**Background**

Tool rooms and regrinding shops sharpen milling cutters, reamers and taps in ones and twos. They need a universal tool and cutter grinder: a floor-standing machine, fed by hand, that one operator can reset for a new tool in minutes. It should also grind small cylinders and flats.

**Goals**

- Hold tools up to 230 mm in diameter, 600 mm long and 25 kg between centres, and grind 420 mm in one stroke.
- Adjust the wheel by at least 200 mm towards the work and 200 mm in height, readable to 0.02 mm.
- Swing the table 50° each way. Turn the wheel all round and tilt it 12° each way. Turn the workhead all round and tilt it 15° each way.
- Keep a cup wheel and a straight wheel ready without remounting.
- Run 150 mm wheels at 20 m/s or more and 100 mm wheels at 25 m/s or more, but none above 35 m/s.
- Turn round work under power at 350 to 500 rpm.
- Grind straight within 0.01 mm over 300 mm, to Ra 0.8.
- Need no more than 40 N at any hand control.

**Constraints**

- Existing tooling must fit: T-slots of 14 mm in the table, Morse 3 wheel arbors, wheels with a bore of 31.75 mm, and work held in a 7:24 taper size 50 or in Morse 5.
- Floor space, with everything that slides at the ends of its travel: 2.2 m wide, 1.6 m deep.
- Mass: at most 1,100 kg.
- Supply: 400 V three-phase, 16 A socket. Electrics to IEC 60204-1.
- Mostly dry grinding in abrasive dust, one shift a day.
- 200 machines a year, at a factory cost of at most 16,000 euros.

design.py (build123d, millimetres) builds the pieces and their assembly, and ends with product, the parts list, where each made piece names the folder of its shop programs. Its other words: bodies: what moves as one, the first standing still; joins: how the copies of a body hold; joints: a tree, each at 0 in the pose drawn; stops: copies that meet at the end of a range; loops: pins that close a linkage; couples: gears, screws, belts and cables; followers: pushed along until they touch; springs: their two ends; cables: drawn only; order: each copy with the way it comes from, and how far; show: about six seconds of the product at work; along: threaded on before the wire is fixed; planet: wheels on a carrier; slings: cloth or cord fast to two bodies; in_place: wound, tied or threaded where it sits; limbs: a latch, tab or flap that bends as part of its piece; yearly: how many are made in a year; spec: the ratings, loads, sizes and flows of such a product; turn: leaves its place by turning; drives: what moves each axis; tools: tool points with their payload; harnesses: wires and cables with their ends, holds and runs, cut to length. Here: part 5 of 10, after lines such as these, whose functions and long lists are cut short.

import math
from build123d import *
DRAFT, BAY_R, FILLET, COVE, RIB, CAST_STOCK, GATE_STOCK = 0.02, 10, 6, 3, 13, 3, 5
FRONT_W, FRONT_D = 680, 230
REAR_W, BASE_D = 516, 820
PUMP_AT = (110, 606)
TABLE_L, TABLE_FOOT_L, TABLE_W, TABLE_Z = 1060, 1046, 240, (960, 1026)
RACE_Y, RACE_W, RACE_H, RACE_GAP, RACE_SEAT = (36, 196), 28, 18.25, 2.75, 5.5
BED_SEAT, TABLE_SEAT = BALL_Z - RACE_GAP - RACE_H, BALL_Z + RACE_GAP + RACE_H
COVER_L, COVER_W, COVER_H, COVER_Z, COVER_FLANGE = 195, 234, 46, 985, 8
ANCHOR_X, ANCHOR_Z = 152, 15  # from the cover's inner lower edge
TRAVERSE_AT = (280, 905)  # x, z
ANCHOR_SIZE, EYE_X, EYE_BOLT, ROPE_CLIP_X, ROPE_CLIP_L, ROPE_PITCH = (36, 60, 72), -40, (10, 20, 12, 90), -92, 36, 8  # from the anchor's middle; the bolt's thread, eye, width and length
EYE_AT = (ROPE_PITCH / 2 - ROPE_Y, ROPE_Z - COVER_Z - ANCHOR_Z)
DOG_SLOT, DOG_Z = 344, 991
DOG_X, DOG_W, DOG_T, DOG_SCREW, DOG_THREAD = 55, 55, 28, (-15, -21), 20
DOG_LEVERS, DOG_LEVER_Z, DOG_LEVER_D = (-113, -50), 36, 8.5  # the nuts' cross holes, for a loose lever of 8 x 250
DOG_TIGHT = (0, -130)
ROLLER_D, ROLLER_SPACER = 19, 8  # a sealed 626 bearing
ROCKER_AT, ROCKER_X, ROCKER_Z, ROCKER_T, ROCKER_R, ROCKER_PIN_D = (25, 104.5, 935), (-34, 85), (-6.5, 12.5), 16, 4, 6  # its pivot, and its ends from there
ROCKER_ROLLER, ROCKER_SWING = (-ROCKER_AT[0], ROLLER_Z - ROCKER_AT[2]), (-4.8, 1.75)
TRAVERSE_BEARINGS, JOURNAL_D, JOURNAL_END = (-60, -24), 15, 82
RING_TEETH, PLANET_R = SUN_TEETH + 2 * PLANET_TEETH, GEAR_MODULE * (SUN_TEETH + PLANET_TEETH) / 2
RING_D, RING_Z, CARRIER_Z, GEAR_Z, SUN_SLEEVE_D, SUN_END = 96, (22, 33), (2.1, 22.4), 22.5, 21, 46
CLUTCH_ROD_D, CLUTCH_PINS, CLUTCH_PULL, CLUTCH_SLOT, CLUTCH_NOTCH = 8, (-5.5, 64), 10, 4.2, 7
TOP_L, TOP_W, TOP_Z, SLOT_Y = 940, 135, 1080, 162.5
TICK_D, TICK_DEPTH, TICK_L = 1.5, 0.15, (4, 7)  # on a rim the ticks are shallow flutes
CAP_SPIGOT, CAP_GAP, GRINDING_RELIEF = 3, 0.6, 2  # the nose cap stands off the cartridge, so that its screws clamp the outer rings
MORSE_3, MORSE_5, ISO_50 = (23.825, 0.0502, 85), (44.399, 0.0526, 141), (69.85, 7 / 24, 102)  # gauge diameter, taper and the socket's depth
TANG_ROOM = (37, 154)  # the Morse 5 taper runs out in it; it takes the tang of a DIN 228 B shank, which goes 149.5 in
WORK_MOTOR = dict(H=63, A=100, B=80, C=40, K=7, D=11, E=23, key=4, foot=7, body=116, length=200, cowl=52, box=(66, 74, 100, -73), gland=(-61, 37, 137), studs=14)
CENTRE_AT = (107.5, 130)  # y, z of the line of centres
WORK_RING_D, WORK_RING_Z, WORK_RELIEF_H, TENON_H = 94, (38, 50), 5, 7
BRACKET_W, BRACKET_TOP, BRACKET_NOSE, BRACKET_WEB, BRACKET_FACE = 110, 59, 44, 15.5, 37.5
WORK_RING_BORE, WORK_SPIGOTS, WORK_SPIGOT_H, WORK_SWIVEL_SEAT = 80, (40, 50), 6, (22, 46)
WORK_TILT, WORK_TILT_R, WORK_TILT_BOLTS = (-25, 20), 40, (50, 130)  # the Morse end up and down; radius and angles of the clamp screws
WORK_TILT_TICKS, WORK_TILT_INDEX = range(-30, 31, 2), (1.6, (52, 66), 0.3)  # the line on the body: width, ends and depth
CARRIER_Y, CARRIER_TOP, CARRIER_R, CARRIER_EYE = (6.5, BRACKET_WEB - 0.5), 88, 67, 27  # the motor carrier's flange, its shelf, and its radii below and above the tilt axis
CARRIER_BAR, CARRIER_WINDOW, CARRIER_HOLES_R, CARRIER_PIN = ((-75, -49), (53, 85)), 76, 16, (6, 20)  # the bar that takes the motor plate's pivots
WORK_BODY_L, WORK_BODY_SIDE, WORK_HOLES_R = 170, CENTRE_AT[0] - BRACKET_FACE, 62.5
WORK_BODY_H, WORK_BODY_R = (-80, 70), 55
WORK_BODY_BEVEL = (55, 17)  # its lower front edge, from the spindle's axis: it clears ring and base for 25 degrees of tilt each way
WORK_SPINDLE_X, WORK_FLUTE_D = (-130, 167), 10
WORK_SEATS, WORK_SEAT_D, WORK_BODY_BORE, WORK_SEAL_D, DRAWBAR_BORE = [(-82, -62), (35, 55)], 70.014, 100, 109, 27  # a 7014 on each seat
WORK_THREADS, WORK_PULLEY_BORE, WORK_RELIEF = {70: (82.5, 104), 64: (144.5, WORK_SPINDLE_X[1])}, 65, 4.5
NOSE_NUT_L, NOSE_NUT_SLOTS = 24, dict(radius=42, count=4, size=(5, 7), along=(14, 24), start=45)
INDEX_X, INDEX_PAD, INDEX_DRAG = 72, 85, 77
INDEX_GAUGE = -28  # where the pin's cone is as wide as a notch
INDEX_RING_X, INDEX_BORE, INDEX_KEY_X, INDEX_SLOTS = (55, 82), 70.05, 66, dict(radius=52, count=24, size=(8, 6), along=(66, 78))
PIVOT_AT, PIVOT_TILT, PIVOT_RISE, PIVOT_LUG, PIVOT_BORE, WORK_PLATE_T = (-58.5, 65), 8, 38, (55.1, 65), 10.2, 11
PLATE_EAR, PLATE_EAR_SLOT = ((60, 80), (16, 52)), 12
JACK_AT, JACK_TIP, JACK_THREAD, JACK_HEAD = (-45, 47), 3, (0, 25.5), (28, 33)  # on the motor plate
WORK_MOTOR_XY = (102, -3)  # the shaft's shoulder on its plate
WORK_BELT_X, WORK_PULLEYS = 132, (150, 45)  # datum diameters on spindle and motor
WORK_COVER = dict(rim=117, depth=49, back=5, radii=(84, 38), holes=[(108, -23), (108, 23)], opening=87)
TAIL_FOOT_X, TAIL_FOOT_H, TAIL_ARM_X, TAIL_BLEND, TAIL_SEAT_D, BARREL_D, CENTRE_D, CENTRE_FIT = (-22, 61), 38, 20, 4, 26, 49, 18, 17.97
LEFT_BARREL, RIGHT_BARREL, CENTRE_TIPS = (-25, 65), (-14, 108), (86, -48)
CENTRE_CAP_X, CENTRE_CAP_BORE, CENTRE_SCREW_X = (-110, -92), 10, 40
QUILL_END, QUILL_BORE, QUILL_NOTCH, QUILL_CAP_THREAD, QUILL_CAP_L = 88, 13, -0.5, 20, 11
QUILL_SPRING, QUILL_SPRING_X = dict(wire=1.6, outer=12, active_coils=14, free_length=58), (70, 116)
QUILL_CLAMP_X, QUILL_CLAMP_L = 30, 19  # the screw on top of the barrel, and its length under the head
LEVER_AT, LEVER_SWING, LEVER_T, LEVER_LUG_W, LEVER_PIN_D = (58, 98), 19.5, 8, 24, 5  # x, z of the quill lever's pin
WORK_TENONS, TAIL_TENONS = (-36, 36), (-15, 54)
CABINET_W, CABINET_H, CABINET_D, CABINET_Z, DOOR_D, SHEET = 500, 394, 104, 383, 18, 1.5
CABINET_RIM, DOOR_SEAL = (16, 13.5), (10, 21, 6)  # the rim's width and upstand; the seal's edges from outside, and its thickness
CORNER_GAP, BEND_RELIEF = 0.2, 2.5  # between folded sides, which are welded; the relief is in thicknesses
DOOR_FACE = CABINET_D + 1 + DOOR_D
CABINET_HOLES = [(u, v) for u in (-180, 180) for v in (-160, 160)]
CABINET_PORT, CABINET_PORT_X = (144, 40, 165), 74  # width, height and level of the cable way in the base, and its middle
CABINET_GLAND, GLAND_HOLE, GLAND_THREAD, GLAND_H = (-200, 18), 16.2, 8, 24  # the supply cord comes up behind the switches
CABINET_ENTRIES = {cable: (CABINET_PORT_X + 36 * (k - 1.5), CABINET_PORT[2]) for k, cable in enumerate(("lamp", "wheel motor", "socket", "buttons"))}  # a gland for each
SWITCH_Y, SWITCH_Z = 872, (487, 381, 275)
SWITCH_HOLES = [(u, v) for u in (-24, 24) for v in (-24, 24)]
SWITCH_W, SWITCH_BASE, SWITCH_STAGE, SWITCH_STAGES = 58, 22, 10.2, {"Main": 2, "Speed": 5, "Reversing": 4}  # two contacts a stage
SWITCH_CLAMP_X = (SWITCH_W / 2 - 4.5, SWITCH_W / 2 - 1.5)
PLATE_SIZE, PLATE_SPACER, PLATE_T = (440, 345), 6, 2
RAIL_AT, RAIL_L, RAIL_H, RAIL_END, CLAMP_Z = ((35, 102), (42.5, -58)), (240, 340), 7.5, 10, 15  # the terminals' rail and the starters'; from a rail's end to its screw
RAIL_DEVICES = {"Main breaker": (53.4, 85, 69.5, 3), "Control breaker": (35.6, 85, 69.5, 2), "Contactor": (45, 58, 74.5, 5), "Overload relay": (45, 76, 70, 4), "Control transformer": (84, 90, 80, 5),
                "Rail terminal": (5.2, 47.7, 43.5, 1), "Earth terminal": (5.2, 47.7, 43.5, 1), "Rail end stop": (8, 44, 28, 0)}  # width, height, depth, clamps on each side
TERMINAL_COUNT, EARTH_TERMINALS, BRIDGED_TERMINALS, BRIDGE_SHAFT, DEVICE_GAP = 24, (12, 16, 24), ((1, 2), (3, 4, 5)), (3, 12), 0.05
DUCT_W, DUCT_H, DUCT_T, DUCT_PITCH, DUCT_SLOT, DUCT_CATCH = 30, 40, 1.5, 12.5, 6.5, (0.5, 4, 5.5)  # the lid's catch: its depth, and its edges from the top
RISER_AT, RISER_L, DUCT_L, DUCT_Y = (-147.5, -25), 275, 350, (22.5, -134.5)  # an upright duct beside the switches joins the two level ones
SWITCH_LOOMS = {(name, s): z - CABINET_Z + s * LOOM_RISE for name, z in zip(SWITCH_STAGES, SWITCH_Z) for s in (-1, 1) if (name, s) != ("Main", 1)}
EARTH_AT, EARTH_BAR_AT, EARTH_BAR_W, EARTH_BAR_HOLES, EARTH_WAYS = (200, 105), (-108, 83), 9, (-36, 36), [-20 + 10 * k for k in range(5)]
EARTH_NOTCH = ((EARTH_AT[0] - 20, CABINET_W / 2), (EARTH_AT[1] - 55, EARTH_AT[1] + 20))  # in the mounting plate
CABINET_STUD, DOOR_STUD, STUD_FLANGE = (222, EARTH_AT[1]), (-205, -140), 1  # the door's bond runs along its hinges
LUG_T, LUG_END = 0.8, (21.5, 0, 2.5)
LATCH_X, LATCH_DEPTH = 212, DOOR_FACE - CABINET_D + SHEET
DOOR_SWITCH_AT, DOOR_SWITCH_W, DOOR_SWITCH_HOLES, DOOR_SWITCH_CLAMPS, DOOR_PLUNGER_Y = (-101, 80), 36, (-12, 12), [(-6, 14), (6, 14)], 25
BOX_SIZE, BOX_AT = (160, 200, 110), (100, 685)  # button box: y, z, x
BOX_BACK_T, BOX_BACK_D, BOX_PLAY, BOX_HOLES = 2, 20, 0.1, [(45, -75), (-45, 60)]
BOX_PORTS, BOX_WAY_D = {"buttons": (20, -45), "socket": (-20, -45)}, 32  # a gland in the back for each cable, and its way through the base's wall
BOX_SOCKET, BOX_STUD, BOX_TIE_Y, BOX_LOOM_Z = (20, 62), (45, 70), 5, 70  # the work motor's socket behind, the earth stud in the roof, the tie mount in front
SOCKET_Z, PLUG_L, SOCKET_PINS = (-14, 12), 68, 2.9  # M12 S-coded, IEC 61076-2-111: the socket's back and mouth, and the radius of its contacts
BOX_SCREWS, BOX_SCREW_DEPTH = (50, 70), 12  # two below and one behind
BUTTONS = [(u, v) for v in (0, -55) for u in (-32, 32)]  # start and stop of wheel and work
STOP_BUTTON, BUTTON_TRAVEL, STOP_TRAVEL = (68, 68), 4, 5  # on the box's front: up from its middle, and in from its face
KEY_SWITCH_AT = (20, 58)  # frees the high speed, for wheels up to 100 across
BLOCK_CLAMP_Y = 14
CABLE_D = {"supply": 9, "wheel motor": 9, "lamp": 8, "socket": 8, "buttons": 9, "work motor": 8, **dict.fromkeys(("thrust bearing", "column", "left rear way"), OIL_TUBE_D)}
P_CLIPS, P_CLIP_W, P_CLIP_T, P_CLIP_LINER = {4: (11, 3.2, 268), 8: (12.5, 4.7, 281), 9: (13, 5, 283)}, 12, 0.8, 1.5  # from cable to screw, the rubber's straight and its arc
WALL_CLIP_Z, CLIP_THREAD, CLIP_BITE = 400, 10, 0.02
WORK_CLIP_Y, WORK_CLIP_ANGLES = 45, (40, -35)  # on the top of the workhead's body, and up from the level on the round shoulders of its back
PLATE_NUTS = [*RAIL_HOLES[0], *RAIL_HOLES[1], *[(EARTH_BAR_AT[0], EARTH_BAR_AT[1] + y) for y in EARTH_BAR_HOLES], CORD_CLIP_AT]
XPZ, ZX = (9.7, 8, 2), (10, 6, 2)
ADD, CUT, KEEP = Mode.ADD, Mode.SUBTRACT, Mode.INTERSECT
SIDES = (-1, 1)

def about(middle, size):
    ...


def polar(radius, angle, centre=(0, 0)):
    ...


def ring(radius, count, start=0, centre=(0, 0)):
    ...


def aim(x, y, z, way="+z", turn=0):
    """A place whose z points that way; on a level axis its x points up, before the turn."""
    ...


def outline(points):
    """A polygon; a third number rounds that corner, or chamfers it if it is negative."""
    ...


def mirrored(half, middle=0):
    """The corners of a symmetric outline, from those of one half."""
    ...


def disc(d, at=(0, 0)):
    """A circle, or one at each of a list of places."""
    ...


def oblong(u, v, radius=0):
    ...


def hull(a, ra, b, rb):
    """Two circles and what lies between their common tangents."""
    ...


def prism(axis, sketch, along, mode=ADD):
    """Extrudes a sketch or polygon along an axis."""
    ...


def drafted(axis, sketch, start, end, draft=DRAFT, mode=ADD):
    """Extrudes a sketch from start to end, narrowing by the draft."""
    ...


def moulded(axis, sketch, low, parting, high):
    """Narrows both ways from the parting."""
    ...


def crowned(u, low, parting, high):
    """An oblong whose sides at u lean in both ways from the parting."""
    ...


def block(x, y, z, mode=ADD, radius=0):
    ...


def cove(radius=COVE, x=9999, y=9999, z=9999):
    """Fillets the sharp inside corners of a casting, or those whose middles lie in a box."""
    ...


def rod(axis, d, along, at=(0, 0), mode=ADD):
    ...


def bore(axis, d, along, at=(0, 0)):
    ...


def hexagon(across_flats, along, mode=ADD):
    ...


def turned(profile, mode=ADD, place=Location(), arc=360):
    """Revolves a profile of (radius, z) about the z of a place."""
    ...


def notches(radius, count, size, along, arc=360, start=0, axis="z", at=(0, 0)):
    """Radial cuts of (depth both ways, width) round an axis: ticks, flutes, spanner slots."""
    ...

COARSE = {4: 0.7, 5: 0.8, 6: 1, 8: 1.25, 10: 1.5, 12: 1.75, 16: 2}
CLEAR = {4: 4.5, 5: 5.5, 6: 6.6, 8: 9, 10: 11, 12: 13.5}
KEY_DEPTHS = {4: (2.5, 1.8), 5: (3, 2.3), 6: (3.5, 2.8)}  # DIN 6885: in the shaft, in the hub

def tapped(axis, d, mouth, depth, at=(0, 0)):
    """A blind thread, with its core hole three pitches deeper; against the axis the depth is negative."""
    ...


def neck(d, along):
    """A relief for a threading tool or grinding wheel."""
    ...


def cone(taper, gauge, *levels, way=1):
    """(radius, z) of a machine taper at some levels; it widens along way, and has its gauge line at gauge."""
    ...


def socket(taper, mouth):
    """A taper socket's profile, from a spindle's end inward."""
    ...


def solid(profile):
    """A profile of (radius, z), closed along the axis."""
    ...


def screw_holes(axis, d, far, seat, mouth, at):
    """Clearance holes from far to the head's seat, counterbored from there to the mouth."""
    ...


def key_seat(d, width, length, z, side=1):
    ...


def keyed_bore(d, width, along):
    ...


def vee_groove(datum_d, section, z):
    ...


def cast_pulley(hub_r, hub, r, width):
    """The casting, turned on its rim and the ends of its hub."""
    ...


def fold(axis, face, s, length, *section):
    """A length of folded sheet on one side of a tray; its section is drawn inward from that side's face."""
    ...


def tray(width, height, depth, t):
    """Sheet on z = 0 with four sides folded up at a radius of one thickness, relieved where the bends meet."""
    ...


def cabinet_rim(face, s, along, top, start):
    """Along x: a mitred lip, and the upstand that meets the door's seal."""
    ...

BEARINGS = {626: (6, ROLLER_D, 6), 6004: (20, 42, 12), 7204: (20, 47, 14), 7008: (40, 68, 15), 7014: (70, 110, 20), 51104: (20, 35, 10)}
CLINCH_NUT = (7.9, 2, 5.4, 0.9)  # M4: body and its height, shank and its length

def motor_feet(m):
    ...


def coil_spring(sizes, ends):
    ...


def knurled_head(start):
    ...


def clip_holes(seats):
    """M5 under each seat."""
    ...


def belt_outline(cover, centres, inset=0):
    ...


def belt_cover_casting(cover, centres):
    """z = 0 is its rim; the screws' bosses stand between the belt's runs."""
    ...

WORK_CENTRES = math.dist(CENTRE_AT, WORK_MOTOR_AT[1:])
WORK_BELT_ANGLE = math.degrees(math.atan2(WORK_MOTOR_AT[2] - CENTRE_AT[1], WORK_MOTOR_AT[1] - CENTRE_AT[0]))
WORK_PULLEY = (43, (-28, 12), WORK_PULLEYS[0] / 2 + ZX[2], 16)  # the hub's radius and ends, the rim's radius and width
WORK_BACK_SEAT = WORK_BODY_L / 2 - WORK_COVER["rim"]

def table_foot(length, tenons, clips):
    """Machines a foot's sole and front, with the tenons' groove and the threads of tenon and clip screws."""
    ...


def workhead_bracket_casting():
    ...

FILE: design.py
def make_workhead_bracket():
    """The body's trunnion passes through its web, and two screws in arc slots clamp the tilt."""
    z, (face, sole), half, spigot = CENTRE_AT[1], WORK_RING_Z, BRACKET_W / 2, WORK_SPIGOTS[0] / 2 - 0.03
    seat, web, play = WORK_RING_BORE / 2 + 0.035, (BRACKET_WEB, BRACKET_FACE), math.degrees((CLEAR[10] - 10) / 2 / WORK_TILT_R)
    with BuildPart() as bracket:
        add(workhead_bracket_casting())
        turned(solid([(spigot, face - WORK_SPIGOT_H, -1), (spigot, face), (seat, face, -0.8), (seat, sole), (BRACKET_W, sole), (BRACKET_W, 2 * z)]), KEEP)
        prism("y", hull((0, z), half, (0, 0), half), (-BRACKET_W, BRACKET_FACE), KEEP)
        block(2 * BRACKET_W, (0, BRACKET_WEB), (BRACKET_TOP + 2, 2 * z), CUT)
        for length, angles in zip(TICK_L, (WORK_TILT_TICKS, WORK_TILT_TICKS[::5])):
            bore("y", TICK_D, (BRACKET_FACE - length, BRACKET_FACE), [polar(half + TICK_D / 2 - TICK_DEPTH, 90 + angle, (0, z)) for angle in angles])
        bore("z", CLEAR[12], (face - WORK_SPIGOT_H, BRACKET_TOP))
        bore("z", WORK_SWIVEL_SEAT[0], (WORK_SWIVEL_SEAT[1], z))
        bore("y", WORK_SPIGOTS[1], web, (0, z))
        with BuildSketch(mode=Mode.PRIVATE) as slots:
            for angle in WORK_TILT_BOLTS:
                SlotArc(Edge.make_three_point_arc(*[polar(WORK_TILT_R, angle - tilt, (0, z)) for tilt in (WORK_TILT[0] + play, 0, WORK_TILT[1] - play)]), CLEAR[10])
        prism("y", slots.sketch, web, CUT)
    return bracket.part


def motor_carrier_casting():
    """Parted on x = 0; its underside is a keel that clears the bracket's foot at full tilt."""
    z, half, (front, back), slope = CENTRE_AT[1], BRACKET_W / 2 + CAST_STOCK, CARRIER_Y, math.radians(-WORK_TILT[0])
    keel, top, nose, crown = z - CARRIER_R / math.cos(slope), CARRIER_TOP + CAST_STOCK + 1, PIVOT_AT[0] - 3, z + CARRIER_EYE
    with BuildPart() as carrier:
        moulded("x", outline([(nose, keel), (back + GATE_STOCK, keel), (back + GATE_STOCK, crown + 9), (front - 4, crown + 9), (front - 4, top, COVE), (-20, top, FILLET), (nose, CARRIER_BAR[1][1] - 0.5)]), -half, 0, half)
        prism("y", [(0, keel, CARRIER_R), *mirrored([(half + 9, keel + (half + 9) * math.tan(slope)), (half + 9, top + 4), (44, top + 6, 12), (CARRIER_EYE + 1, z - 12, 12), (CARRIER_EYE - 0.5, crown, CARRIER_EYE - 1)])],
              2 * BRACKET_W, KEEP)
        moulded("x", oblong(*CARRIER_BAR, 8), -half, 0, half)
    return carrier.part


def make_motor_carrier():
    """Screwed and pinned to the end of the body's trunnion, so that motor, belt and cover tilt with the spindle."""
    z, half, (front, back) = CENTRE_AT[1], BRACKET_W / 2, CARRIER_Y
    with BuildPart() as carrier:
        add(motor_carrier_casting())
        block(BRACKET_W, (-BRACKET_W, back), (0, 2 * z), KEEP)
        block(BRACKET_W, (-BRACKET_W, front), (CARRIER_TOP, 2 * z), CUT)
        block(CARRIER_WINDOW, 2 * front, (0, CARRIER_TOP), CUT, FILLET)  # way for the swivel screw's key at every tilt
        bore("y", CLEAR[8], CARRIER_Y, ring(CARRIER_HOLES_R, 2, 0, (0, z)))
        bore("y", CARRIER_PIN[0], CARRIER_Y, ring(CARRIER_HOLES_R, 2, 90, (0, z)))
        for s in SIDES:
            tapped("x", 10, s * half, -21 * s, PIVOT_AT)
    return carrier.part


def workhead_body_casting():
    """This and the pieces on the work spindle lie along z, measured as the workhead's x; x is up, and y points to the bracket."""
    side, face, end = WORK_BODY_SIDE, WORK_BODY_SIDE + CAST_STOCK, WORK_BODY_L / 2 + GATE_STOCK - 1
    with BuildPart() as body:
        section = [(*at, radius) for at, radius in zip(crowned(WORK_BODY_H, -side, 0, face)[1:], (0, WORK_BODY_R, WORK_BODY_R, 0, 16))]
        prism("z", [(-WORK_BODY_BEVEL[0], face, 8), (DRAFT * WORK_BODY_BEVEL[1] + WORK_BODY_H[0], WORK_BODY_BEVEL[1], 30), *section], 2 * end)
        moulded("y", oblong((55, INDEX_PAD + CAST_STOCK), (30, end + 10), FILLET), -22, 0, 22)  # pad of the index pin
        prism("x", [at[::-1] for at in crowned(2 * end, -side - 1, 0, face + 1)], 200, KEEP)
        drafted("y", disc(WORK_SPIGOTS[1] + 2 * CAST_STOCK), face, CENTRE_AT[0] - CARRIER_Y[1] + CAST_STOCK)  # trunnion
        cove()
        bore("z", WORK_BODY_BORE, 2 * end)
    return body.part


def workhead_clips():
    """The seats of the clips' screws; the motor's cable goes over the middle of the body and down its back."""
    y, reach = WORK_BODY_R - WORK_BODY_SIDE, P_CLIPS[CABLE_D["work motor"]][0]
    top = Pos(WORK_BODY_H[1] - DRAFT * WORK_CLIP_Y, WORK_CLIP_Y, reach) * Rot(0, 0, 90 + math.degrees(math.atan(DRAFT))) * aim(0, 0, 0, "-y")
    return [top, *[Pos(x - math.copysign(WORK_BODY_R - DRAFT * y, x), y, reach) * Rot(0, 0, angle) * aim(0, CLIP_BITE - WORK_BODY_R, 0, "-y") for x, angle in zip(WORK_BODY_H[::-1], WORK_CLIP_ANGLES)]]


def make_workhead_body():
    half, side, seat = WORK_BODY_L / 2, WORK_BODY_SIDE, BEARINGS[7014][1] / 2
    spigot, top, (width, ends, depth) = WORK_SPIGOTS[1] / 2 - 0.05, CENTRE_AT[0] - CARRIER_Y[1], WORK_TILT_INDEX
    with BuildPart() as body:
        add(workhead_body_casting())
        block((-100, INDEX_PAD), 200, WORK_BODY_L, KEEP)
        turned(solid([(WORK_BODY_L, -100), (WORK_BODY_L, side), (spigot, side), (spigot, top, -1)]), KEEP, aim(0, 0, 0, "+y"))
        for s, shoulder in zip(SIDES, (WORK_SEATS[0][1], WORK_SEATS[1][0])):
            turned(solid([(seat, shoulder), (seat, s * (half - 0.5)), (seat + 0.5, s * half)]), CUT)
            bore("z", 2 * seat + 1, (shoulder, shoulder + s * GRINDING_RELIEF))
        tapped("y", 10, side, -17, [polar(WORK_TILT_R, 90 - angle) for angle in WORK_TILT_BOLTS])
        tapped("y", 8, top, -19, ring(CARRIER_HOLES_R, 2, 90))
        bore("y", CARRIER_PIN[0], (top - 14, top), ring(CARRIER_HOLES_R, 2))
        prism("y", hull((ends[0], 0), width / 2, (ends[1], 0), width / 2), (side - depth, side), CUT)  # index of the tilt scale
        bore("x", 12, (0, INDEX_PAD), (0, INDEX_X))
        bore("z", 5, (INDEX_X, half), (INDEX_DRAG, 0))
        tapped("z", 5, half, -13, ring(WORK_HOLES_R, 4, 45))
        clip_holes(workhead_clips())
    return body.part


def make_work_spindle():
    """Its collar runs in the body's bore as a gap seal."""
    (left, right), face, ((shoulder, front), (rear, _)) = WORK_SPINDLE_X, -WORK_BODY_L / 2 - 1, WORK_SEATS
    seat, pulley, (lock, nose) = WORK_SEAT_D / 2, WORK_PULLEY_BORE / 2 - 0.03, WORK_THREADS.values()
    with BuildPart() as spindle:
        turned(solid([(50, left, -2), (50, face - 18), (62, face - 16), (62, face, -0.5), (WORK_SEAL_D / 2, face), (WORK_SEAL_D / 2, shoulder - 1), (41, shoulder - 1), (41, shoulder), (seat, shoulder), (seat, front),
                      (34.75, front + 1), (34.75, rear - 1), (seat, rear), (seat, lock[0] - WORK_RELIEF), (35, lock[0]), (35, lock[1], -1.3), (pulley, lock[1]), (pulley, nose[0] - WORK_RELIEF), (32, nose[0]), (32, right, -1.3)]))
        neck(69.4, (shoulder, shoulder + GRINDING_RELIEF))
        for d, (start, _) in WORK_THREADS.items():
            neck(d - 3, (start - WORK_RELIEF, start))
        mouth, throat = socket(ISO_50, left)
        turned(solid([mouth, throat, (throat[0] - 0.25, throat[1] + 1), (throat[0] - 0.25, 0)]), CUT)  # 7:24 taper, size 50
        turned(solid(socket(MORSE_5, right)), CUT)  # Morse 5
        bore("z", TANG_ROOM[0], (right - TANG_ROOM[1], right))
        bore("z", DRAWBAR_BORE, WORK_SPINDLE_X)  # for an M24 drawbar
        bore("z", WORK_FLUTE_D, (face - 18, face), ring(60 + WORK_FLUTE_D / 2, 12))  # the grip's notches are round
        key_seat(70, 6, 16, INDEX_KEY_X)
        key_seat(WORK_PULLEY_BORE, 6, 25, WORK_BELT_X - 10)
    return spindle.part


def make_work_spindle_spacer():  # between the inner rings; its length sets the bearings' preload
    with BuildPart() as spacer:
        turned(oblong((35.05, 41), (WORK_SEATS[0][1], WORK_SEATS[1][0]), -0.5))
    return spacer.part


def make_index_ring():  # its flange runs in the body's bore as a gap seal
    (start, end), (low, high), r = INDEX_RING_X, INDEX_SLOTS["along"], INDEX_SLOTS["radius"]
    with BuildPart() as index:
        turned(solid([(41, start), (41, start + 1), (WORK_SEAL_D / 2, start + 1, -0.5), (WORK_SEAL_D / 2, low - 4), (47, low - 4), (47, low), (r, low), (r, high, -0.5), (46, high), (46, end, -0.5)]))
        notches(**INDEX_SLOTS)
        keyed_bore(INDEX_BORE, 6, INDEX_RING_X)
    return index.part


def make_index_pin():
    """Screwed down until its cone wedges in a notch, for indexing; backed out, as here, when the motor drives."""
    with BuildPart() as pin:
        turned(solid([*cone((INDEX_SLOTS["size"][1], 1 / 5), INDEX_GAUGE, -31, -25), (6, -25, -1.2), (6, 6), (8, 6), (8, 24, 7)]))
        neck(9.4, (3, 6))
        hexagon(18, (6, 13))
    return pin.part


def make_work_pulley():  # z = 0 is the groove
    with BuildPart() as pulley:
        cast_pulley(*WORK_PULLEY)
        vee_groove(WORK_PULLEYS[0], ZX, 0)
        keyed_bore(WORK_PULLEY_BORE, 6, WORK_PULLEY[1])
    return pulley.part


def make_work_motor_pulley():
    r, hub = WORK_PULLEYS[1] / 2 + ZX[2], (-30, 8)
    with BuildPart() as pulley:
        turned(solid([(15.5, hub[0], -0.5), (15.5, -8), (r, -8, -0.5), (r, hub[1], -0.5)]))
        vee_groove(WORK_PULLEYS[1], ZX, 0)
        keyed_bore(WORK_MOTOR["D"], WORK_MOTOR["key"], hub)
        bore("y", 6, (0, r), (0, -24))
    return pulley.part


def make_nose_nut():
    """M64 x 2; it holds the pulley and guards the chuck thread."""
    with BuildPart() as nut:
        turned([(32, 0), (NOSE_NUT_SLOTS["radius"], 0, -0.5), (NOSE_NUT_SLOTS["radius"], NOSE_NUT_L, -2), (32, NOSE_NUT_L)])
        notches(**NOSE_NUT_SLOTS)
    return nut.part

def work_belt_back_casting():
    """z = 0 is the cover's rim."""
    foot = WORK_BACK_SEAT - CAP_SPIGOT - 2
    with BuildPart() as back:
        drafted("z", belt_outline(WORK_COVER, WORK_CENTRES), GATE_STOCK, -WORK_COVER["back"])
        turned([(WORK_BODY_BORE / 2 + 1, foot), (68.5, foot), (69.5, -WORK_COVER["back"], 3), (75, -WORK_COVER["back"]), (75, 0), (WORK_BODY_BORE / 2, 0)])
        drafted("z", disc(WORK_BODY_BORE + 3), foot, GATE_STOCK, 1.5 * DRAFT, CUT)
    return back.part


def make_work_belt_back():
    """Its spigot stands in the body's bore."""
    spigot = BEARINGS[7014][1] / 2 - 0.08
    with BuildPart() as back:
        add(work_belt_back_casting())
        turned(solid([(spigot, WORK_BACK_SEAT - CAP_SPIGOT, -0.5), (spigot, WORK_BACK_SEAT), (2 * WORK_CENTRES, WORK_BACK_SEAT), (2 * WORK_CENTRES, 0)]), KEEP)
        bore("z", 54, (WORK_BACK_SEAT, 0), (WORK_CENTRES, 0))
        screw_holes("z", 5, WORK_BACK_SEAT, -7, 0, ring(WORK_HOLES_R, 4, 45 - WORK_BELT_ANGLE))
        bore("z", CLEAR[5], (WORK_BACK_SEAT, 0), WORK_COVER["holes"])
    return back.part


def make_work_belt_cover():
    with BuildPart() as cover:
        add(belt_cover_casting(WORK_COVER, WORK_CENTRES))
        split(bisect_by=Plane.XY)
        tapped("z", 5, 0, 13, WORK_COVER["holes"])
        bore("z", WORK_COVER["opening"], (0, WORK_COVER["depth"]))
    return cover.part


def work_motor_plate_casting():
    """The origin is on its pivot."""
    under, top, inner = PIVOT_RISE - WORK_PLATE_T - 2, PIVOT_RISE + GATE_STOCK, PIVOT_LUG[0] - CAST_STOCK
    with BuildPart() as plate:
        drafted("z", oblong((-69, 72), (-63, 60), FILLET), top, -22)
        prism("x", [(-70, top), (-70, under), (-46, under), (0, -19, 15), (37.5, under), (70, under), (70, top)], 200, KEEP)
        prism("y", mirrored([(inner + 1, -22), (inner, under)]), 200, CUT)
        prism("y", [(PIVOT_LUG[1] + 2, -22), (PIVOT_LUG[1] + CAST_STOCK, under), (80, under), (80, -22)], 200, CUT)
        cove()
        drafted("z", oblong(*PLATE_EAR, 4), top, under)  # forked ear
        drafted("z", oblong((73, 99), about(sum(PLATE_EAR[1]) / 2, PLATE_EAR_SLOT), 4), top, under, -2 * DRAFT, CUT)
        drafted("z", oblong(50, (56, 80), 10), top, under, -2 * DRAFT, CUT)  # way for the swivel screw's key
    return plate.part


def make_work_motor_plate():
    under, (inner, outer) = PIVOT_RISE - WORK_PLATE_T, PIVOT_LUG
    with BuildPart() as plate:
        add(work_motor_plate_casting())
        prism("y", mirrored([(80, PIVOT_RISE), (80, under), (outer, under), (outer, -22), (inner, -22), (inner, under)]), 200, KEEP)
        for y in ((-70, -48), (39, 70)):
            block(200, y, (0, under), CUT)
        bore("x", PIVOT_BORE, 2 * outer)
        bore("z", 8, (under, PIVOT_RISE), JACK_AT)
        bore("z", 6, (under, PIVOT_RISE), [(WORK_MOTOR_XY[0] + x, WORK_MOTOR_XY[1] + y) for x, y in motor_feet(WORK_MOTOR)])
    return plate.part


def make_jack_screw():
    """Screwed down through the motor plate onto the carrier, it tensions the work belt; its rounded tip begins at z = 0."""
    with BuildPart() as screw:
        turned(solid([(4, -JACK_TIP, JACK_TIP), (4, JACK_HEAD[0])]))
        hexagon(12, JACK_HEAD)
        neck(6, (JACK_THREAD[1], JACK_HEAD[0]))
    return screw.part


# ---------------------------------------------------------------- tailstocks

def barrel_radius(x):
    return BARREL_D / 2 - DRAFT * abs(x - TAIL_ARM_X)


def tailstock_casting(barrel):
    """A hipped foot and an oval arm that leans back to the barrel; it is parted through the arm."""
    (left, right), (y, z), top, parting = TAIL_FOOT_X, CENTRE_AT, TAIL_FOOT_H + CAST_STOCK, Plane.YZ.offset(TAIL_ARM_X)
    front, back, reach = -TOP_W / 2 - CAST_STOCK, TOP_W / 2, about(TAIL_ARM_X, 200)
    with BuildPart() as casting:
        for x in TAIL_FOOT_X:
            inset = 1.25 * DRAFT * (TAIL_ARM_X - x)
            with BuildSketch(Plane.YZ.offset(x)):
                add(outline([(front - 10, inset - CAST_STOCK), (back - inset, inset - CAST_STOCK), (back - inset, 18, 4), (56 - inset, top - inset, 6), (-24, top - inset, 8), (front - 10, 12.5 - inset)]))
        loft()
        for level, middle, radii in ((22, 22, (22, 30)), (z - 6, y - 2, (19, 21))):
            with BuildSketch(Plane.XY.offset(level)):
                with Locations((TAIL_ARM_X, middle)):
                    Ellipse(*radii)
        loft()
        turned(solid([(BARREL_D / 2 + DRAFT * (x - TAIL_ARM_X), x) for x in reach]), place=aim(0, y, z, "+x"))
        cove(TAIL_BLEND)
        split(bisect_by=parting, keep=Keep.BOTTOM)
        mirror(about=parting)
        for end, far, radius in zip((barrel[0], barrel[1] + 2), reach, (8, 6)):
            bore("x", 2 * BARREL_D, (end, far), CENTRE_AT)
            fillet(casting.faces().sort_by_distance((end, y, z))[0].edges(), radius)
        prism("y", hull((0, 11), 11, (0, 15), 11), (front - 10, -30))  # boss of the clip screw
        cove()
        prism("z", [(u, v) for v, u in crowned((front, 2 * y), left - 50, TAIL_ARM_X, right + 50)], 4 * z, KEEP)
        for s, side, hip in zip(SIDES, TAIL_FOOT_X, (6, 14)):
            prism("y", [(side, -top), (side, 18), (side - s * hip, top), (side + 2 * s, top), (side + 2 * s, -top)], 2 * TOP_W, CUT)
    return casting.part


def tailstock(casting, barrel):
    add(casting)
    table_foot(TAIL_FOOT_X, TAIL_TENONS, [0])
    bore("x", 2 * BARREL_D, (barrel[1], barrel[1] + CAST_STOCK), CENTRE_AT)
    bore("x", CENTRE_D, barrel, CENTRE_AT)
    bore("z", CLEAR[12], (0, TAIL_FOOT_H))
    bore("z", TAIL_SEAT_D, (TAIL_FOOT_H, TAIL_FOOT_H + 30))


def make_left_tailstock():
    with BuildPart() as stock:
        tailstock(tailstock_casting(LEFT_BARREL), LEFT_BARREL)
        bore("y", 8, (CENTRE_AT[0], CENTRE_AT[0] + BARREL_D / 2), (CENTRE_SCREW_X, CENTRE_AT[1]))
    return stock.part


def right_tailstock_casting():
    x, z = LEVER_AT
    with BuildPart() as casting:
        add(tailstock_casting(RIGHT_BARREL))
        prism("y", hull(LEVER_AT, 11, (x, z + 14), 11), about(CENTRE_AT[0], LEVER_LUG_W))  # the lever's lug
        cove(2.5)
    return casting.part


def make_right_tailstock():
    (x, z), y, end = LEVER_AT, CENTRE_AT[0], RIGHT_BARREL[1]
    with BuildPart() as stock:
        tailstock(right_tailstock_casting(), RIGHT_BARREL)
        prism("z", hull((x - 11, y), LEVER_T / 2 + 0.3, (x + 14, y), LEVER_T / 2 + 0.3), (z - 12, CENTRE_AT[1]), CUT)
        bore("y", LEVER_PIN_D, about(y, LEVER_LUG_W), LEVER_AT)
        bore("x", QUILL_CAP_THREAD, (end - QUILL_CAP_L - 4, end), CENTRE_AT)
        bore("z", 6, (CENTRE_AT[1], CENTRE_AT[1] + BARREL_D / 2), (QUILL_CLAMP_X, y))
    return stock.part


def centre_point(tip, way):
    """A 60 degree point, as a profile of (radius, z)."""
    return [(CENTRE_FIT / 2, tip - way * (CENTRE_FIT / 2 - 0.3) * math.sqrt(3)), (0.3, tip)]


def make_fixed_centre():
    shoulder, seat = CENTRE_CAP_X[1], CENTRE_CAP_BORE / 2 + 0.016
    with BuildPart() as centre:
        turned(solid([(seat, shoulder - 10, -0.5), (seat, shoulder), (CENTRE_FIT / 2, shoulder, -0.3), *centre_point(CENTRE_TIPS[0], 1)]))
    return centre.part


def make_centre_cap():
    end, shoulder = CENTRE_CAP_X
    with BuildPart() as cap:
        turned(solid([(CENTRE_D / 2, end, 4), (CENTRE_D / 2, shoulder, -0.3), (CENTRE_CAP_BORE / 2, shoulder, -0.5), (CENTRE_CAP_BORE / 2, end + 6)]))
    return cap.part


def make_quill():
    """The spring lies in its hollow end; the lever's finger stands in its notch, and keeps it from turning."""
    with BuildPart() as quill:
        turned(solid([(QUILL_BORE / 2, QUILL_SPRING_X[0]), (QUILL_BORE / 2, QUILL_END), (CENTRE_FIT / 2, QUILL_END, -0.5), *centre_point(CENTRE_TIPS[1], -1)]))
        block((-CENTRE_D, QUILL_NOTCH), 2 * CENTRE_D, (LEVER_AT[0] - 15, LEVER_AT[0] + 4), CUT)
    return quill.part


def make_quill_spring():
    return coil_spring(QUILL_SPRING, QUILL_SPRING_X)


def make_quill_cap():
    r, floor = QUILL_CAP_THREAD / 2, QUILL_SPRING_X[1] - RIGHT_BARREL[1]
    with BuildPart() as cap:
        turned([(QUILL_BORE / 2, -QUILL_CAP_L), (r, -QUILL_CAP_L, -1.3), (r, 0), (19, 0, -0.5), (19, 14, 2), (4, 14), (4, floor), (QUILL_BORE / 2, floor)])
        neck(17.3, (-3, 0))
    return cap.part


def make_quill_clamp_screw():
    """Of brass, so that it doesn't mark the quill; its tip lies on z = 0."""
    with BuildPart() as screw:
        turned(solid([(3, 0, -0.6), (3, QUILL_CLAMP_L)]))
        knurled_head(QUILL_CLAMP_L)
    return screw.part


def quill_lever_blank():
    """Flat, about its pin; pressing the long arm down draws the quill back."""
    stop = (23, 29)
    with BuildPart() as lever:
        prism("z", hull((0, 0), 7, (0, 24), 2.5), LEVER_T)
        rod("z", 8, LEVER_T, (0, 27))
        prism("z", hull((0, 0), 6, (30, -3), 3.2), LEVER_T)
        prism("z", hull((28, -2.8), 3, (88, -6), 2.5), LEVER_T)
        block(stop, (-2, CENTRE_AT[1] - barrel_radius(LEVER_AT[0] + stop[0]) - LEVER_AT[1]), LEVER_T)  # rests against the barrel
        cove(1)
    return lever.part


def make_quill_lever():
    with BuildPart() as lever:
        add(quill_lever_blank())
        bore("z", LEVER_PIN_D + 0.2, LEVER_T)
    return lever.part


# ---------------------------------------------------------------- electrics

def make_cabinet():
    """z points to the rear from the base's wall, y up, x to the machine's left."""
    side, floor = ((-size / 2, SHEET - size / 2) for size in (CABINET_W, CABINET_H))
    t, face, top, relief = SHEET, CABINET_H / 2, CABINET_D, BEND_RELIEF * SHEET
    with BuildPart() as cabinet:
        tray(CABINET_W, CABINET_H, CABINET_D, SHEET)
        for s in SIDES:  # roof and floor are folded in to a rim
            block(CABINET_W - 2 * t, (s * (face - t), s * face), (top - relief, top), CUT)
            fold("x", face, s, CABINET_W - 2 * relief, (0, top - relief), (0, top, 2 * t), (relief, top), (relief, top - t), (t, top - t, t), (t, top - relief))
            cabinet_rim(face, s, CABINET_W, top, relief)
        bore("z", CLEAR[6], (0, SHEET), [*CABINET_HOLES, EARTH_AT])
        bore("z", GLAND_HOLE, (0, SHEET), list(CABINET_ENTRIES.values()))
        for z in SWITCH_Z:
            at = (z - CABINET_Z, SWITCH_Y - BASE_D)
            bore("x", 12, side, at)
            bore("x", CLEAR[4], side, [(at[0] + u, at[1] + v) for u, v in SWITCH_HOLES])
        bore("y", GLAND_HOLE, floor, CABINET_GLAND)
        bore("y", CLEAR[4], floor, [(DOOR_SWITCH_AT[0] + x, DOOR_SWITCH_AT[1]) for x in DOOR_SWITCH_HOLES])
    return cabinet.part


def make_cabinet_rim():  # welded into each side
    with BuildPart() as rim:
        cabinet_rim(0, -1, CABINET_H, SHEET, SHEET)
    return rim.part


def make_cabinet_door():
    with BuildPart() as door:
        tray(CABINET_W, CABINET_H, DOOR_D, SHEET)
        bore("z", 19.2, (0, SHEET), (LATCH_X, 0))
    return door.part


def make_door_seal():  # the cabinet's upstand presses a third of its thickness
    *edges, t = DOOR_SEAL
    with BuildPart() as seal:
        for edge, mode in zip(edges, (ADD, CUT)):
            block(CABINET_W - 2 * edge, CABINET_H - 2 * edge, (0, t), mode)
    return seal.part


def make_earth_stud():
    with BuildPart() as stud:
        turned([(0, 0), (3.75, 0), (3.75, STUD_FLANGE), (3, STUD_FLANGE), (3, 12), (0, 12)])
    return stud.part


def make_mains_plug():  # the cord enters at z = 0
    with BuildPart() as plug:
        turned([(0, 0), (13, 0, 2), (15, 22), (25, 40, 20), (26, 80), (31, 80), (31, 88), (28, 88), (28, 124), (25.5, 124), (25.5, 90), (0, 90)])
        rod("z", 5, (90, 120), ring(13.25, 4, 45))
    return plug.part


def make_earth_lug():
    end, _, z = LUG_END
    with BuildPart() as lug:
        prism("z", hull((0, 0), 6, (11, 0), 1.5), (0, LUG_T))
        rod("x", 4.9, (11, end), (0, z))
        bore("x", 2.4, (16, end), (0, z))
        bore("z", 6.4, (0, LUG_T))
    return lug.part


def make_earth_bar():
    with BuildPart() as bar:
        block(EARTH_BAR_W, 84, (0, EARTH_BAR_W))
        bore("z", CLEAR[4], (0, EARTH_BAR_W), [(0, y) for y in EARTH_BAR_HOLES])
        bore("x", 4, EARTH_BAR_W, [(y, EARTH_BAR_W / 2) for y in EARTH_WAYS])
        rod("z", 6.5, (EARTH_BAR_W, EARTH_BAR_W + 3), [(0, y) for y in EARTH_WAYS])
        block(1, 50, (EARTH_BAR_W + 2, EARTH_BAR_W + 3), CUT)
    return bar.part


def make_door_switch():  # stands on y = 0
    with BuildPart() as switch:
        block(DOOR_SWITCH_W, (0, 33), DOOR_SWITCH_W, radius=2)
        rod("z", 12, (0, 33), (0, DOOR_PLUNGER_Y))
        bore("z", 7.1, (8, 33), (0, DOOR_PLUNGER_Y))
        bore("y", 4, (0, 9), [(x, 0) for x in DOOR_SWITCH_HOLES])
        bore("z", 3.6, (-DOOR_SWITCH_W / 2, 8 - DOOR_SWITCH_W / 2), DOOR_SWITCH_CLAMPS)
    return switch.part


def make_door_switch_plunger():  # pressed in by the door
    with BuildPart() as plunger:
        turned(solid([(3.5, 10), (3.5, DOOR_FACE - SHEET - DOOR_SWITCH_AT[1], 2)]), place=Pos(0, DOOR_PLUNGER_Y))
    return plunger.part


def make_hinge_pin_half():
    with BuildPart() as half:
        turned([(0, -25), (5, -25, 3), (5, 0), (2.95, 0), (2.95, 16), (0, 16)])
        block((0, 5), (-12, -2), (-22, -1))
    return half.part


def make_hinge_socket_half():
    with BuildPart() as half:
        turned([(3, 0), (5, 0), (5, 25, 3), (0, 25), (0, 18), (3, 18)])
        block((3, 5), (2, 12), (1, 22))
    return half.part


def make_door_lock():
    with BuildPart() as lock:
        turned([(5, -16), (9.5, -16), (9.5, 0), (14, 0), (12, 5), (5, 5)])
    return lock.part


def make_door_lock_nut():
    with BuildPart() as nut:
        hexagon(24, (0, 4))
        bore("z", 19, (0, 4))
    return nut.part


def make_door_lock_plug():
    with BuildPart() as plug:
        rod("z", 9.9, (-LATCH_DEPTH, 3))
        block(6, 6, (-LATCH_DEPTH - 3, -LATCH_DEPTH))
        block(6, 1.5, (-3, 3), CUT)
        bore("z", 4, (-LATCH_DEPTH - 3, 8 - LATCH_DEPTH))
    return plug.part


def make_door_lock_tongue():
    """Turns behind the cabinet's rim."""
    along = (-LATCH_DEPTH - 3, -LATCH_DEPTH)
    with BuildPart() as tongue:
        prism("z", hull((0, 0), 8, (26, 0), 7), along)
        block(6.05, 6.05, along, CUT)
    return tongue.part


def make_mounting_plate():
    along = (0, PLATE_T)
    with BuildPart() as plate:
        block(*PLATE_SIZE, along, radius=4)
        block(about(CABINET_PORT_X, CABINET_PORT[0] + 6), about(CABINET_PORT[2], CABINET_PORT[1] + 10), along, CUT, 5)
        block(*EARTH_NOTCH, along, CUT, 5)
        bore("z", CLEAR[6], along, CABINET_HOLES)
        bore("z", CLINCH_NUT[2], along, PLATE_NUTS)
    return plate.part


def make_rail(length):
    """Top-hat rail 35 x 7.5."""
    with BuildPart() as rail:
        prism("x", mirrored([(13.5, 0), (13.5, RAIL_H - 1), (17.5, RAIL_H - 1), (17.5, RAIL_H), (12.5, RAIL_H), (12.5, 1)]), length)
        bore("z", CLEAR[4], (0, 1), [(s * (length / 2 - RAIL_END), 0) for s in SIDES])
    return rail.part


def poles(name):
    """The x of a rail device's clamps."""
    width, *_, count = RAIL_DEVICES[name]
    return [width * ((k + 0.5) / count - 0.5) for k in range(count)]


def make_rail_device(name):
    """Snaps over the rail's lips, whose face is z = 0; the wires enter above and below, under their screws."""
    width, height, depth, _ = RAIL_DEVICES[name]
    with BuildPart() as device:
        block(width, height, (-4, 0.65 * depth))
        block(width, min(45, height - 16), (0, depth))
        block(width, 35.1, (-1.05, 0), CUT)
        block(width, 34, (-4, -1), CUT)
        for x, s in ((x, s) for x in poles(name) for s in SIDES):
            block(about(x, 3.6), about(s * height / 2, 12), about(CLAMP_Z, 5), CUT)
            bore("z", 4, (CLAMP_Z + 6, depth), (x, s * (height / 2 - 4)))
        if name == "Rail terminal":
            bore("z", BRIDGE_SHAFT[0], (depth - BRIDGE_SHAFT[1], depth))
    return device.part


def make_terminal_bridge(ways):  # its prongs spring into the terminals' shafts, under z = 0
    pitch = RAIL_DEVICES["Rail terminal"][0] + DEVICE_GAP
    with BuildPart() as bridge:
        block((-0.45 * pitch, (ways - 0.55) * pitch), 4, (0, 3))
        rod("z", BRIDGE_SHAFT[0], (1 - BRIDGE_SHAFT[1], 0), [(k * pitch, 0) for k in range(ways)])
    return bridge.part


def make_wiring_duct(length, mouths=()):
    """Along x, open at the top. At a mouth (x, side, width) the fingers are broken out."""
    top, (catch, *edges), fingers = DUCT_H - DUCT_T, DUCT_CATCH, round(length / DUCT_PITCH)
    with BuildPart() as duct:
        block(length, DUCT_W, (0, top))
        block(length, DUCT_W - 2 * DUCT_T, (DUCT_T, top), CUT)
        for s in SIDES:
            block(length, about(s * DUCT_W / 2, 2 * catch), (DUCT_H - edges[0], DUCT_H - edges[1]), CUT)
        with BuildSketch(Plane.XY.offset(DUCT_T)):
            with GridLocations(DUCT_PITCH, 0, fingers - 1, 1):
                Rectangle(DUCT_SLOT, DUCT_W)
            for x, s, width in mouths:
                with Locations(*[(at, s * DUCT_W / 2) for at in (DUCT_PITCH * (k + 0.5) - length / 2 for k in range(fingers)) if abs(at - x) < width / 2 + 3]):
                    Rectangle(DUCT_PITCH, 3 * DUCT_T)
        extrude(amount=top, mode=CUT)
    return duct.part


def make_riser_duct():
    """Open to the switches' looms on one side, and to the level ducts on the other."""
    return make_wiring_duct(RISER_L, [*[(y - RISER_AT[1], 1, 12) for y in SWITCH_LOOMS.values()], *[(y - RISER_AT[1], -1, DUCT_W - 2 * DUCT_T) for y in DUCT_Y]])


def make_duct_lid(length, joints=()):  # its skirt is cut away where another duct joins
    (catch, upper, lower), half = DUCT_CATCH, DUCT_W / 2
    section = [(half + 1, 0), (half + 1, lower), (half, lower), (half - catch, upper + 0.5), (half - catch, upper), (half, upper), (half, DUCT_T)]
    with BuildPart() as lid:
        prism("x", mirrored([(y, DUCT_H - depth) for y, depth in section]), length)
        for x in joints:
            block(about(x, DUCT_W + 3), (-DUCT_W, catch - half), (0, DUCT_H), CUT)
    return lid.part


def make_switch_plate():
    with BuildPart() as plate:
        block(64, 64, (0, 5), radius=4)
        turned([(0, 5), (24, 5), (22, 12), (0, 12)])
        screw_holes("z", 4, 0, 2.5, 5, SWITCH_HOLES)
        bore("z", 8.1, (0, 12))
    return plate.part


def switch_contacts(name):
    """(y, z) of a cam switch's contacts; each has a clamp on the +x and on the -x side."""
    return [(s * SWITCH_W / 4, -SHEET - SWITCH_BASE - (k + 0.5) * SWITCH_STAGE) for k in range(SWITCH_STAGES[name]) for s in SIDES]


def make_switch_body(name):
    base = -SHEET - SWITCH_BASE
    with BuildPart() as body:
        block(SWITCH_W, SWITCH_W, (base, -SHEET), radius=4)
        block(SWITCH_W, SWITCH_W - 3, (base - SWITCH_STAGES[name] * SWITCH_STAGE - 2, base), radius=2)
        for (y, z), s in ((at, s) for at in switch_contacts(name) for s in SIDES):
            block(about(s * SWITCH_W / 2, 9), about(y, 12), about(z, SWITCH_STAGE - 1.2), CUT)
            bore("x", 3.6, about(s * SWITCH_W / 2, 20), (y, z))
        bore("z", 4, (-12, 0), SWITCH_HOLES)
        bore("z", 8.1, (-21, 0))
    return body.part


def make_switch_terminals(name):
    with BuildPart() as terminals:
        for s in SIDES:
            rod("x", 9, tuple(s * x for x in SWITCH_CLAMP_X), switch_contacts(name))
        bore("x", 3.6, SWITCH_W, switch_contacts(name))
    return terminals.part


def make_switch_knob():
    with BuildPart() as knob:
        turned([(0, -20), (4, -20), (4, 12), (21, 12), (20, 22, 3), (0, 22)])
        prism("z", hull((-18, 0), 6, (19, 0), 4), (14, 32))
    return knob.part


def make_legend_plate():
    with BuildPart() as plate:
        block(34, 58, (0, 0.5), radius=2)
    return plate.part


def make_button_box():
    """Its face lies on z = 0 and it is open toward the base; x is the machine's y, y is up."""
    width, height, depth = BOX_SIZE
    front, rear = (-width / 2, SHEET - width / 2), (width / 2 - SHEET, width / 2)
    with BuildPart() as box:
        tray(width, height, depth, SHEET)
        for x, y in (*BUTTONS, KEY_SWITCH_AT):  # 22 mm holes with their notch, IEC 60947-5-1
            bore("z", 22.4, (0, SHEET), (x, y))
            block(about(x, 3.2), (y, y + 12.9), (0, SHEET), CUT)
        bore("x", 22.4, front, STOP_BUTTON)
        block(front, (STOP_BUTTON[0], STOP_BUTTON[0] + 12.9), about(STOP_BUTTON[1], 3.2), CUT)
        bore("y", CLEAR[4], (-height / 2, SHEET - height / 2), [(s * BOX_SCREWS[0], depth - BOX_SCREW_DEPTH) for s in SIDES])
        bore("x", CLEAR[4], rear, (BOX_SCREWS[1], depth - BOX_SCREW_DEPTH))
        bore("x", GLAND_HOLE, rear, BOX_SOCKET)
    return box.part


def make_button_box_back():
    width, height = (size - 2 * (SHEET + BOX_PLAY) for size in BOX_SIZE[:2])
    with BuildPart() as back:
        tray(width, height, BOX_BACK_D, BOX_BACK_T)
        bore("z", CLEAR[6], (0, BOX_BACK_T), BOX_HOLES)
        bore("z", GLAND_HOLE, (0, BOX_BACK_T), list(BOX_PORTS.values()))
        bore("y", CLINCH_NUT[2], (-height / 2, BOX_BACK_T - height / 2), [(s * BOX_SCREWS[0], BOX_SCREW_DEPTH) for s in SIDES])
        bore("x", CLINCH_NUT[2], (-width / 2, BOX_BACK_T - width / 2), (BOX_SCREWS[1], BOX_SCREW_DEPTH))
    return back.part


def make_work_socket():  # M12 S-coded, IEC 61076-2-111, with shrouded female contacts
    back, mouth = SOCKET_Z
    with BuildPart() as body:
        rod("z", 16, SOCKET_Z)
        hexagon(19, (0, 4))
        turned(oblong((4, 6), (mouth - 9, mouth)), CUT)
        for along in ((back, back + 4), (mouth - 8, mouth)):
            bore("z", 1.6, along, ring(SOCKET_PINS, 4))
    return body.part


def make_work_plug():  # z = 0 is the socket's mouth
    with BuildPart() as plug:
        turned([(0, 0), (4.1, 0), (4.1, -8), (6, -8), (6, 0), (10, 0, -1), (10, 13, -1), (8, 13), (8, 15), (10.5, 15, 1), (10.5, PLUG_L - 18), (9.5, PLUG_L - 16), (9.5, PLUG_L, 3),
                (CABLE_D["work motor"] / 2, PLUG_L), (CABLE_D["work motor"] / 2, PLUG_L - 2), (0, PLUG_L - 2)])
        rod("z", 1.5, (-7, 0), ring(SOCKET_PINS, 4))
        notches(10, 16, (1, 1.5), (0, 13))
    return plug.part


def make_button_barrel(length, well):
    """22 mm, with the key for the panel's notch."""
    with BuildPart() as barrel:
        turned([(0, -length), (11, -length), (11, 0), (14.75, 0), (14.75, 11, -2), (well / 2, 11), (well / 2, 1), (0, 1)])
        block(3, (0, 12.2), (-SHEET + 0.1, 0))
    return barrel.part


def make_button_nut(d, height):
    along = (-SHEET - height, -SHEET)
    with BuildPart() as nut:
        turned(oblong((11, d / 2), along))
        bore("z", 2, along, ring(d / 2, 12, 15))
    return nut.part


def make_push_button():
    with BuildPart() as button:
        turned(solid([(11.25, 1.2 + BUTTON_TRAVEL), (11.25, 11, 0.8)]))
    return button.part


def make_key_switch():  # its cylinder, with the key drawn
    with BuildPart() as plug:
        turned(solid([(9, 1.1), (9, 14, -1)]))
        block(2, 8, (4, 14), CUT)
    return plug.part


def make_emergency_stop():
    with BuildPart() as button:
        turned([(0, 1.2 + STOP_TRAVEL), (9, 1.2 + STOP_TRAVEL), (9, 20), (20, 20, 1.5), (20, 36, 7), (0, 39)])
    return button.part


def make_contact_block(blocks, front, back):
    """A collar that clips on the barrel, and blocks with a clamp for two wires at each end."""
    with BuildPart() as contacts:
        block(30, 40, (-front - 10, -front), radius=2)
        bore("z", 22.1, (-front - 4, 0))
        for x in blocks:
            block(about(x, 9.6), 38, (-back, -front - 10))
            bore("z", 6.6, (-back, 2 - back), [(x, s * BLOCK_CLAMP_Y) for s in SIDES])
    return contacts.part


# ---------------------------------------------------------------- places

def up(z):
    return Pos(0, 0, z)


def beside(x):
    """A place at that x whose x, y and z are the machine's y, z and x."""
    return Plane.YZ.offset(x).location


def outward(s):
    return "+x" if s > 0 else "-x"


def keyed(d, width, z):
    return aim(d / 2 - KEY_DEPTHS[width][0], 0, z, "+x")


def abreast(row):
    """The middles of a row of rail devices, from the middle of their rail."""
    widths = [RAIL_DEVICES[name][0] + DEVICE_GAP for name in row]
    return [sum(widths[:k]) + (width - sum(widths)) / 2 for k, width in enumerate(widths)]


FLIP = Rot(180, 0, 0)
PUMP = Pos(FRONT_W / 2, *PUMP_AT)
COVERS = [Pos(s * TABLE_L / 2, TABLE_W / 2, COVER_Z) * Rot(0, 0, 90 - 90 * s) for s in SIDES]
ANCHORS = [cover * Pos(ANCHOR_X, 0, ANCHOR_Z) for cover in COVERS]
TENSIONERS = [anchor * aim(EYE_X, *EYE_AT, "+x") for anchor in ANCHORS]
ROPE_CLIPS = [anchor * Pos(ROPE_CLIP_X, *EYE_AT) for anchor in ANCHORS]
RACE_WIPERS = [aim(s * TABLE_FOOT_L / 2, y, BED_SEAT, outward(s), -90) for s in SIDES for y in RACE_Y]
ROCKER = Pos(*ROCKER_AT)
ROLLER = ROCKER * aim(ROCKER_ROLLER[0], -ROCKER_T / 2 - ROLLER_SPACER, ROCKER_ROLLER[1], "-y")
TRAVERSE = aim(TRAVERSE_AT[0], 0, TRAVERSE_AT[1], "-y")
DRUM = TRAVERSE * up(-TABLE_W / 2)
PLANETS = [TRAVERSE * Pos(*at, GEAR_Z) for at in ring(PLANET_R, 3)]
PLUNGER = TRAVERSE * aim(0, JOURNAL_D / 2 + 0.2, CLUTCH_PINS[1], "-y")
PLUNGER_SET = 0.08  # its ball, pressed in by the edges of a detent groove

DOG_NUTS = [aim(s * DOG_X, COARSE[10] * tight / 360 - DOG_T, DOG_Z, "-y", angle - 90) for s, angle, tight in zip(SIDES, DOG_LEVERS, DOG_TIGHT)]
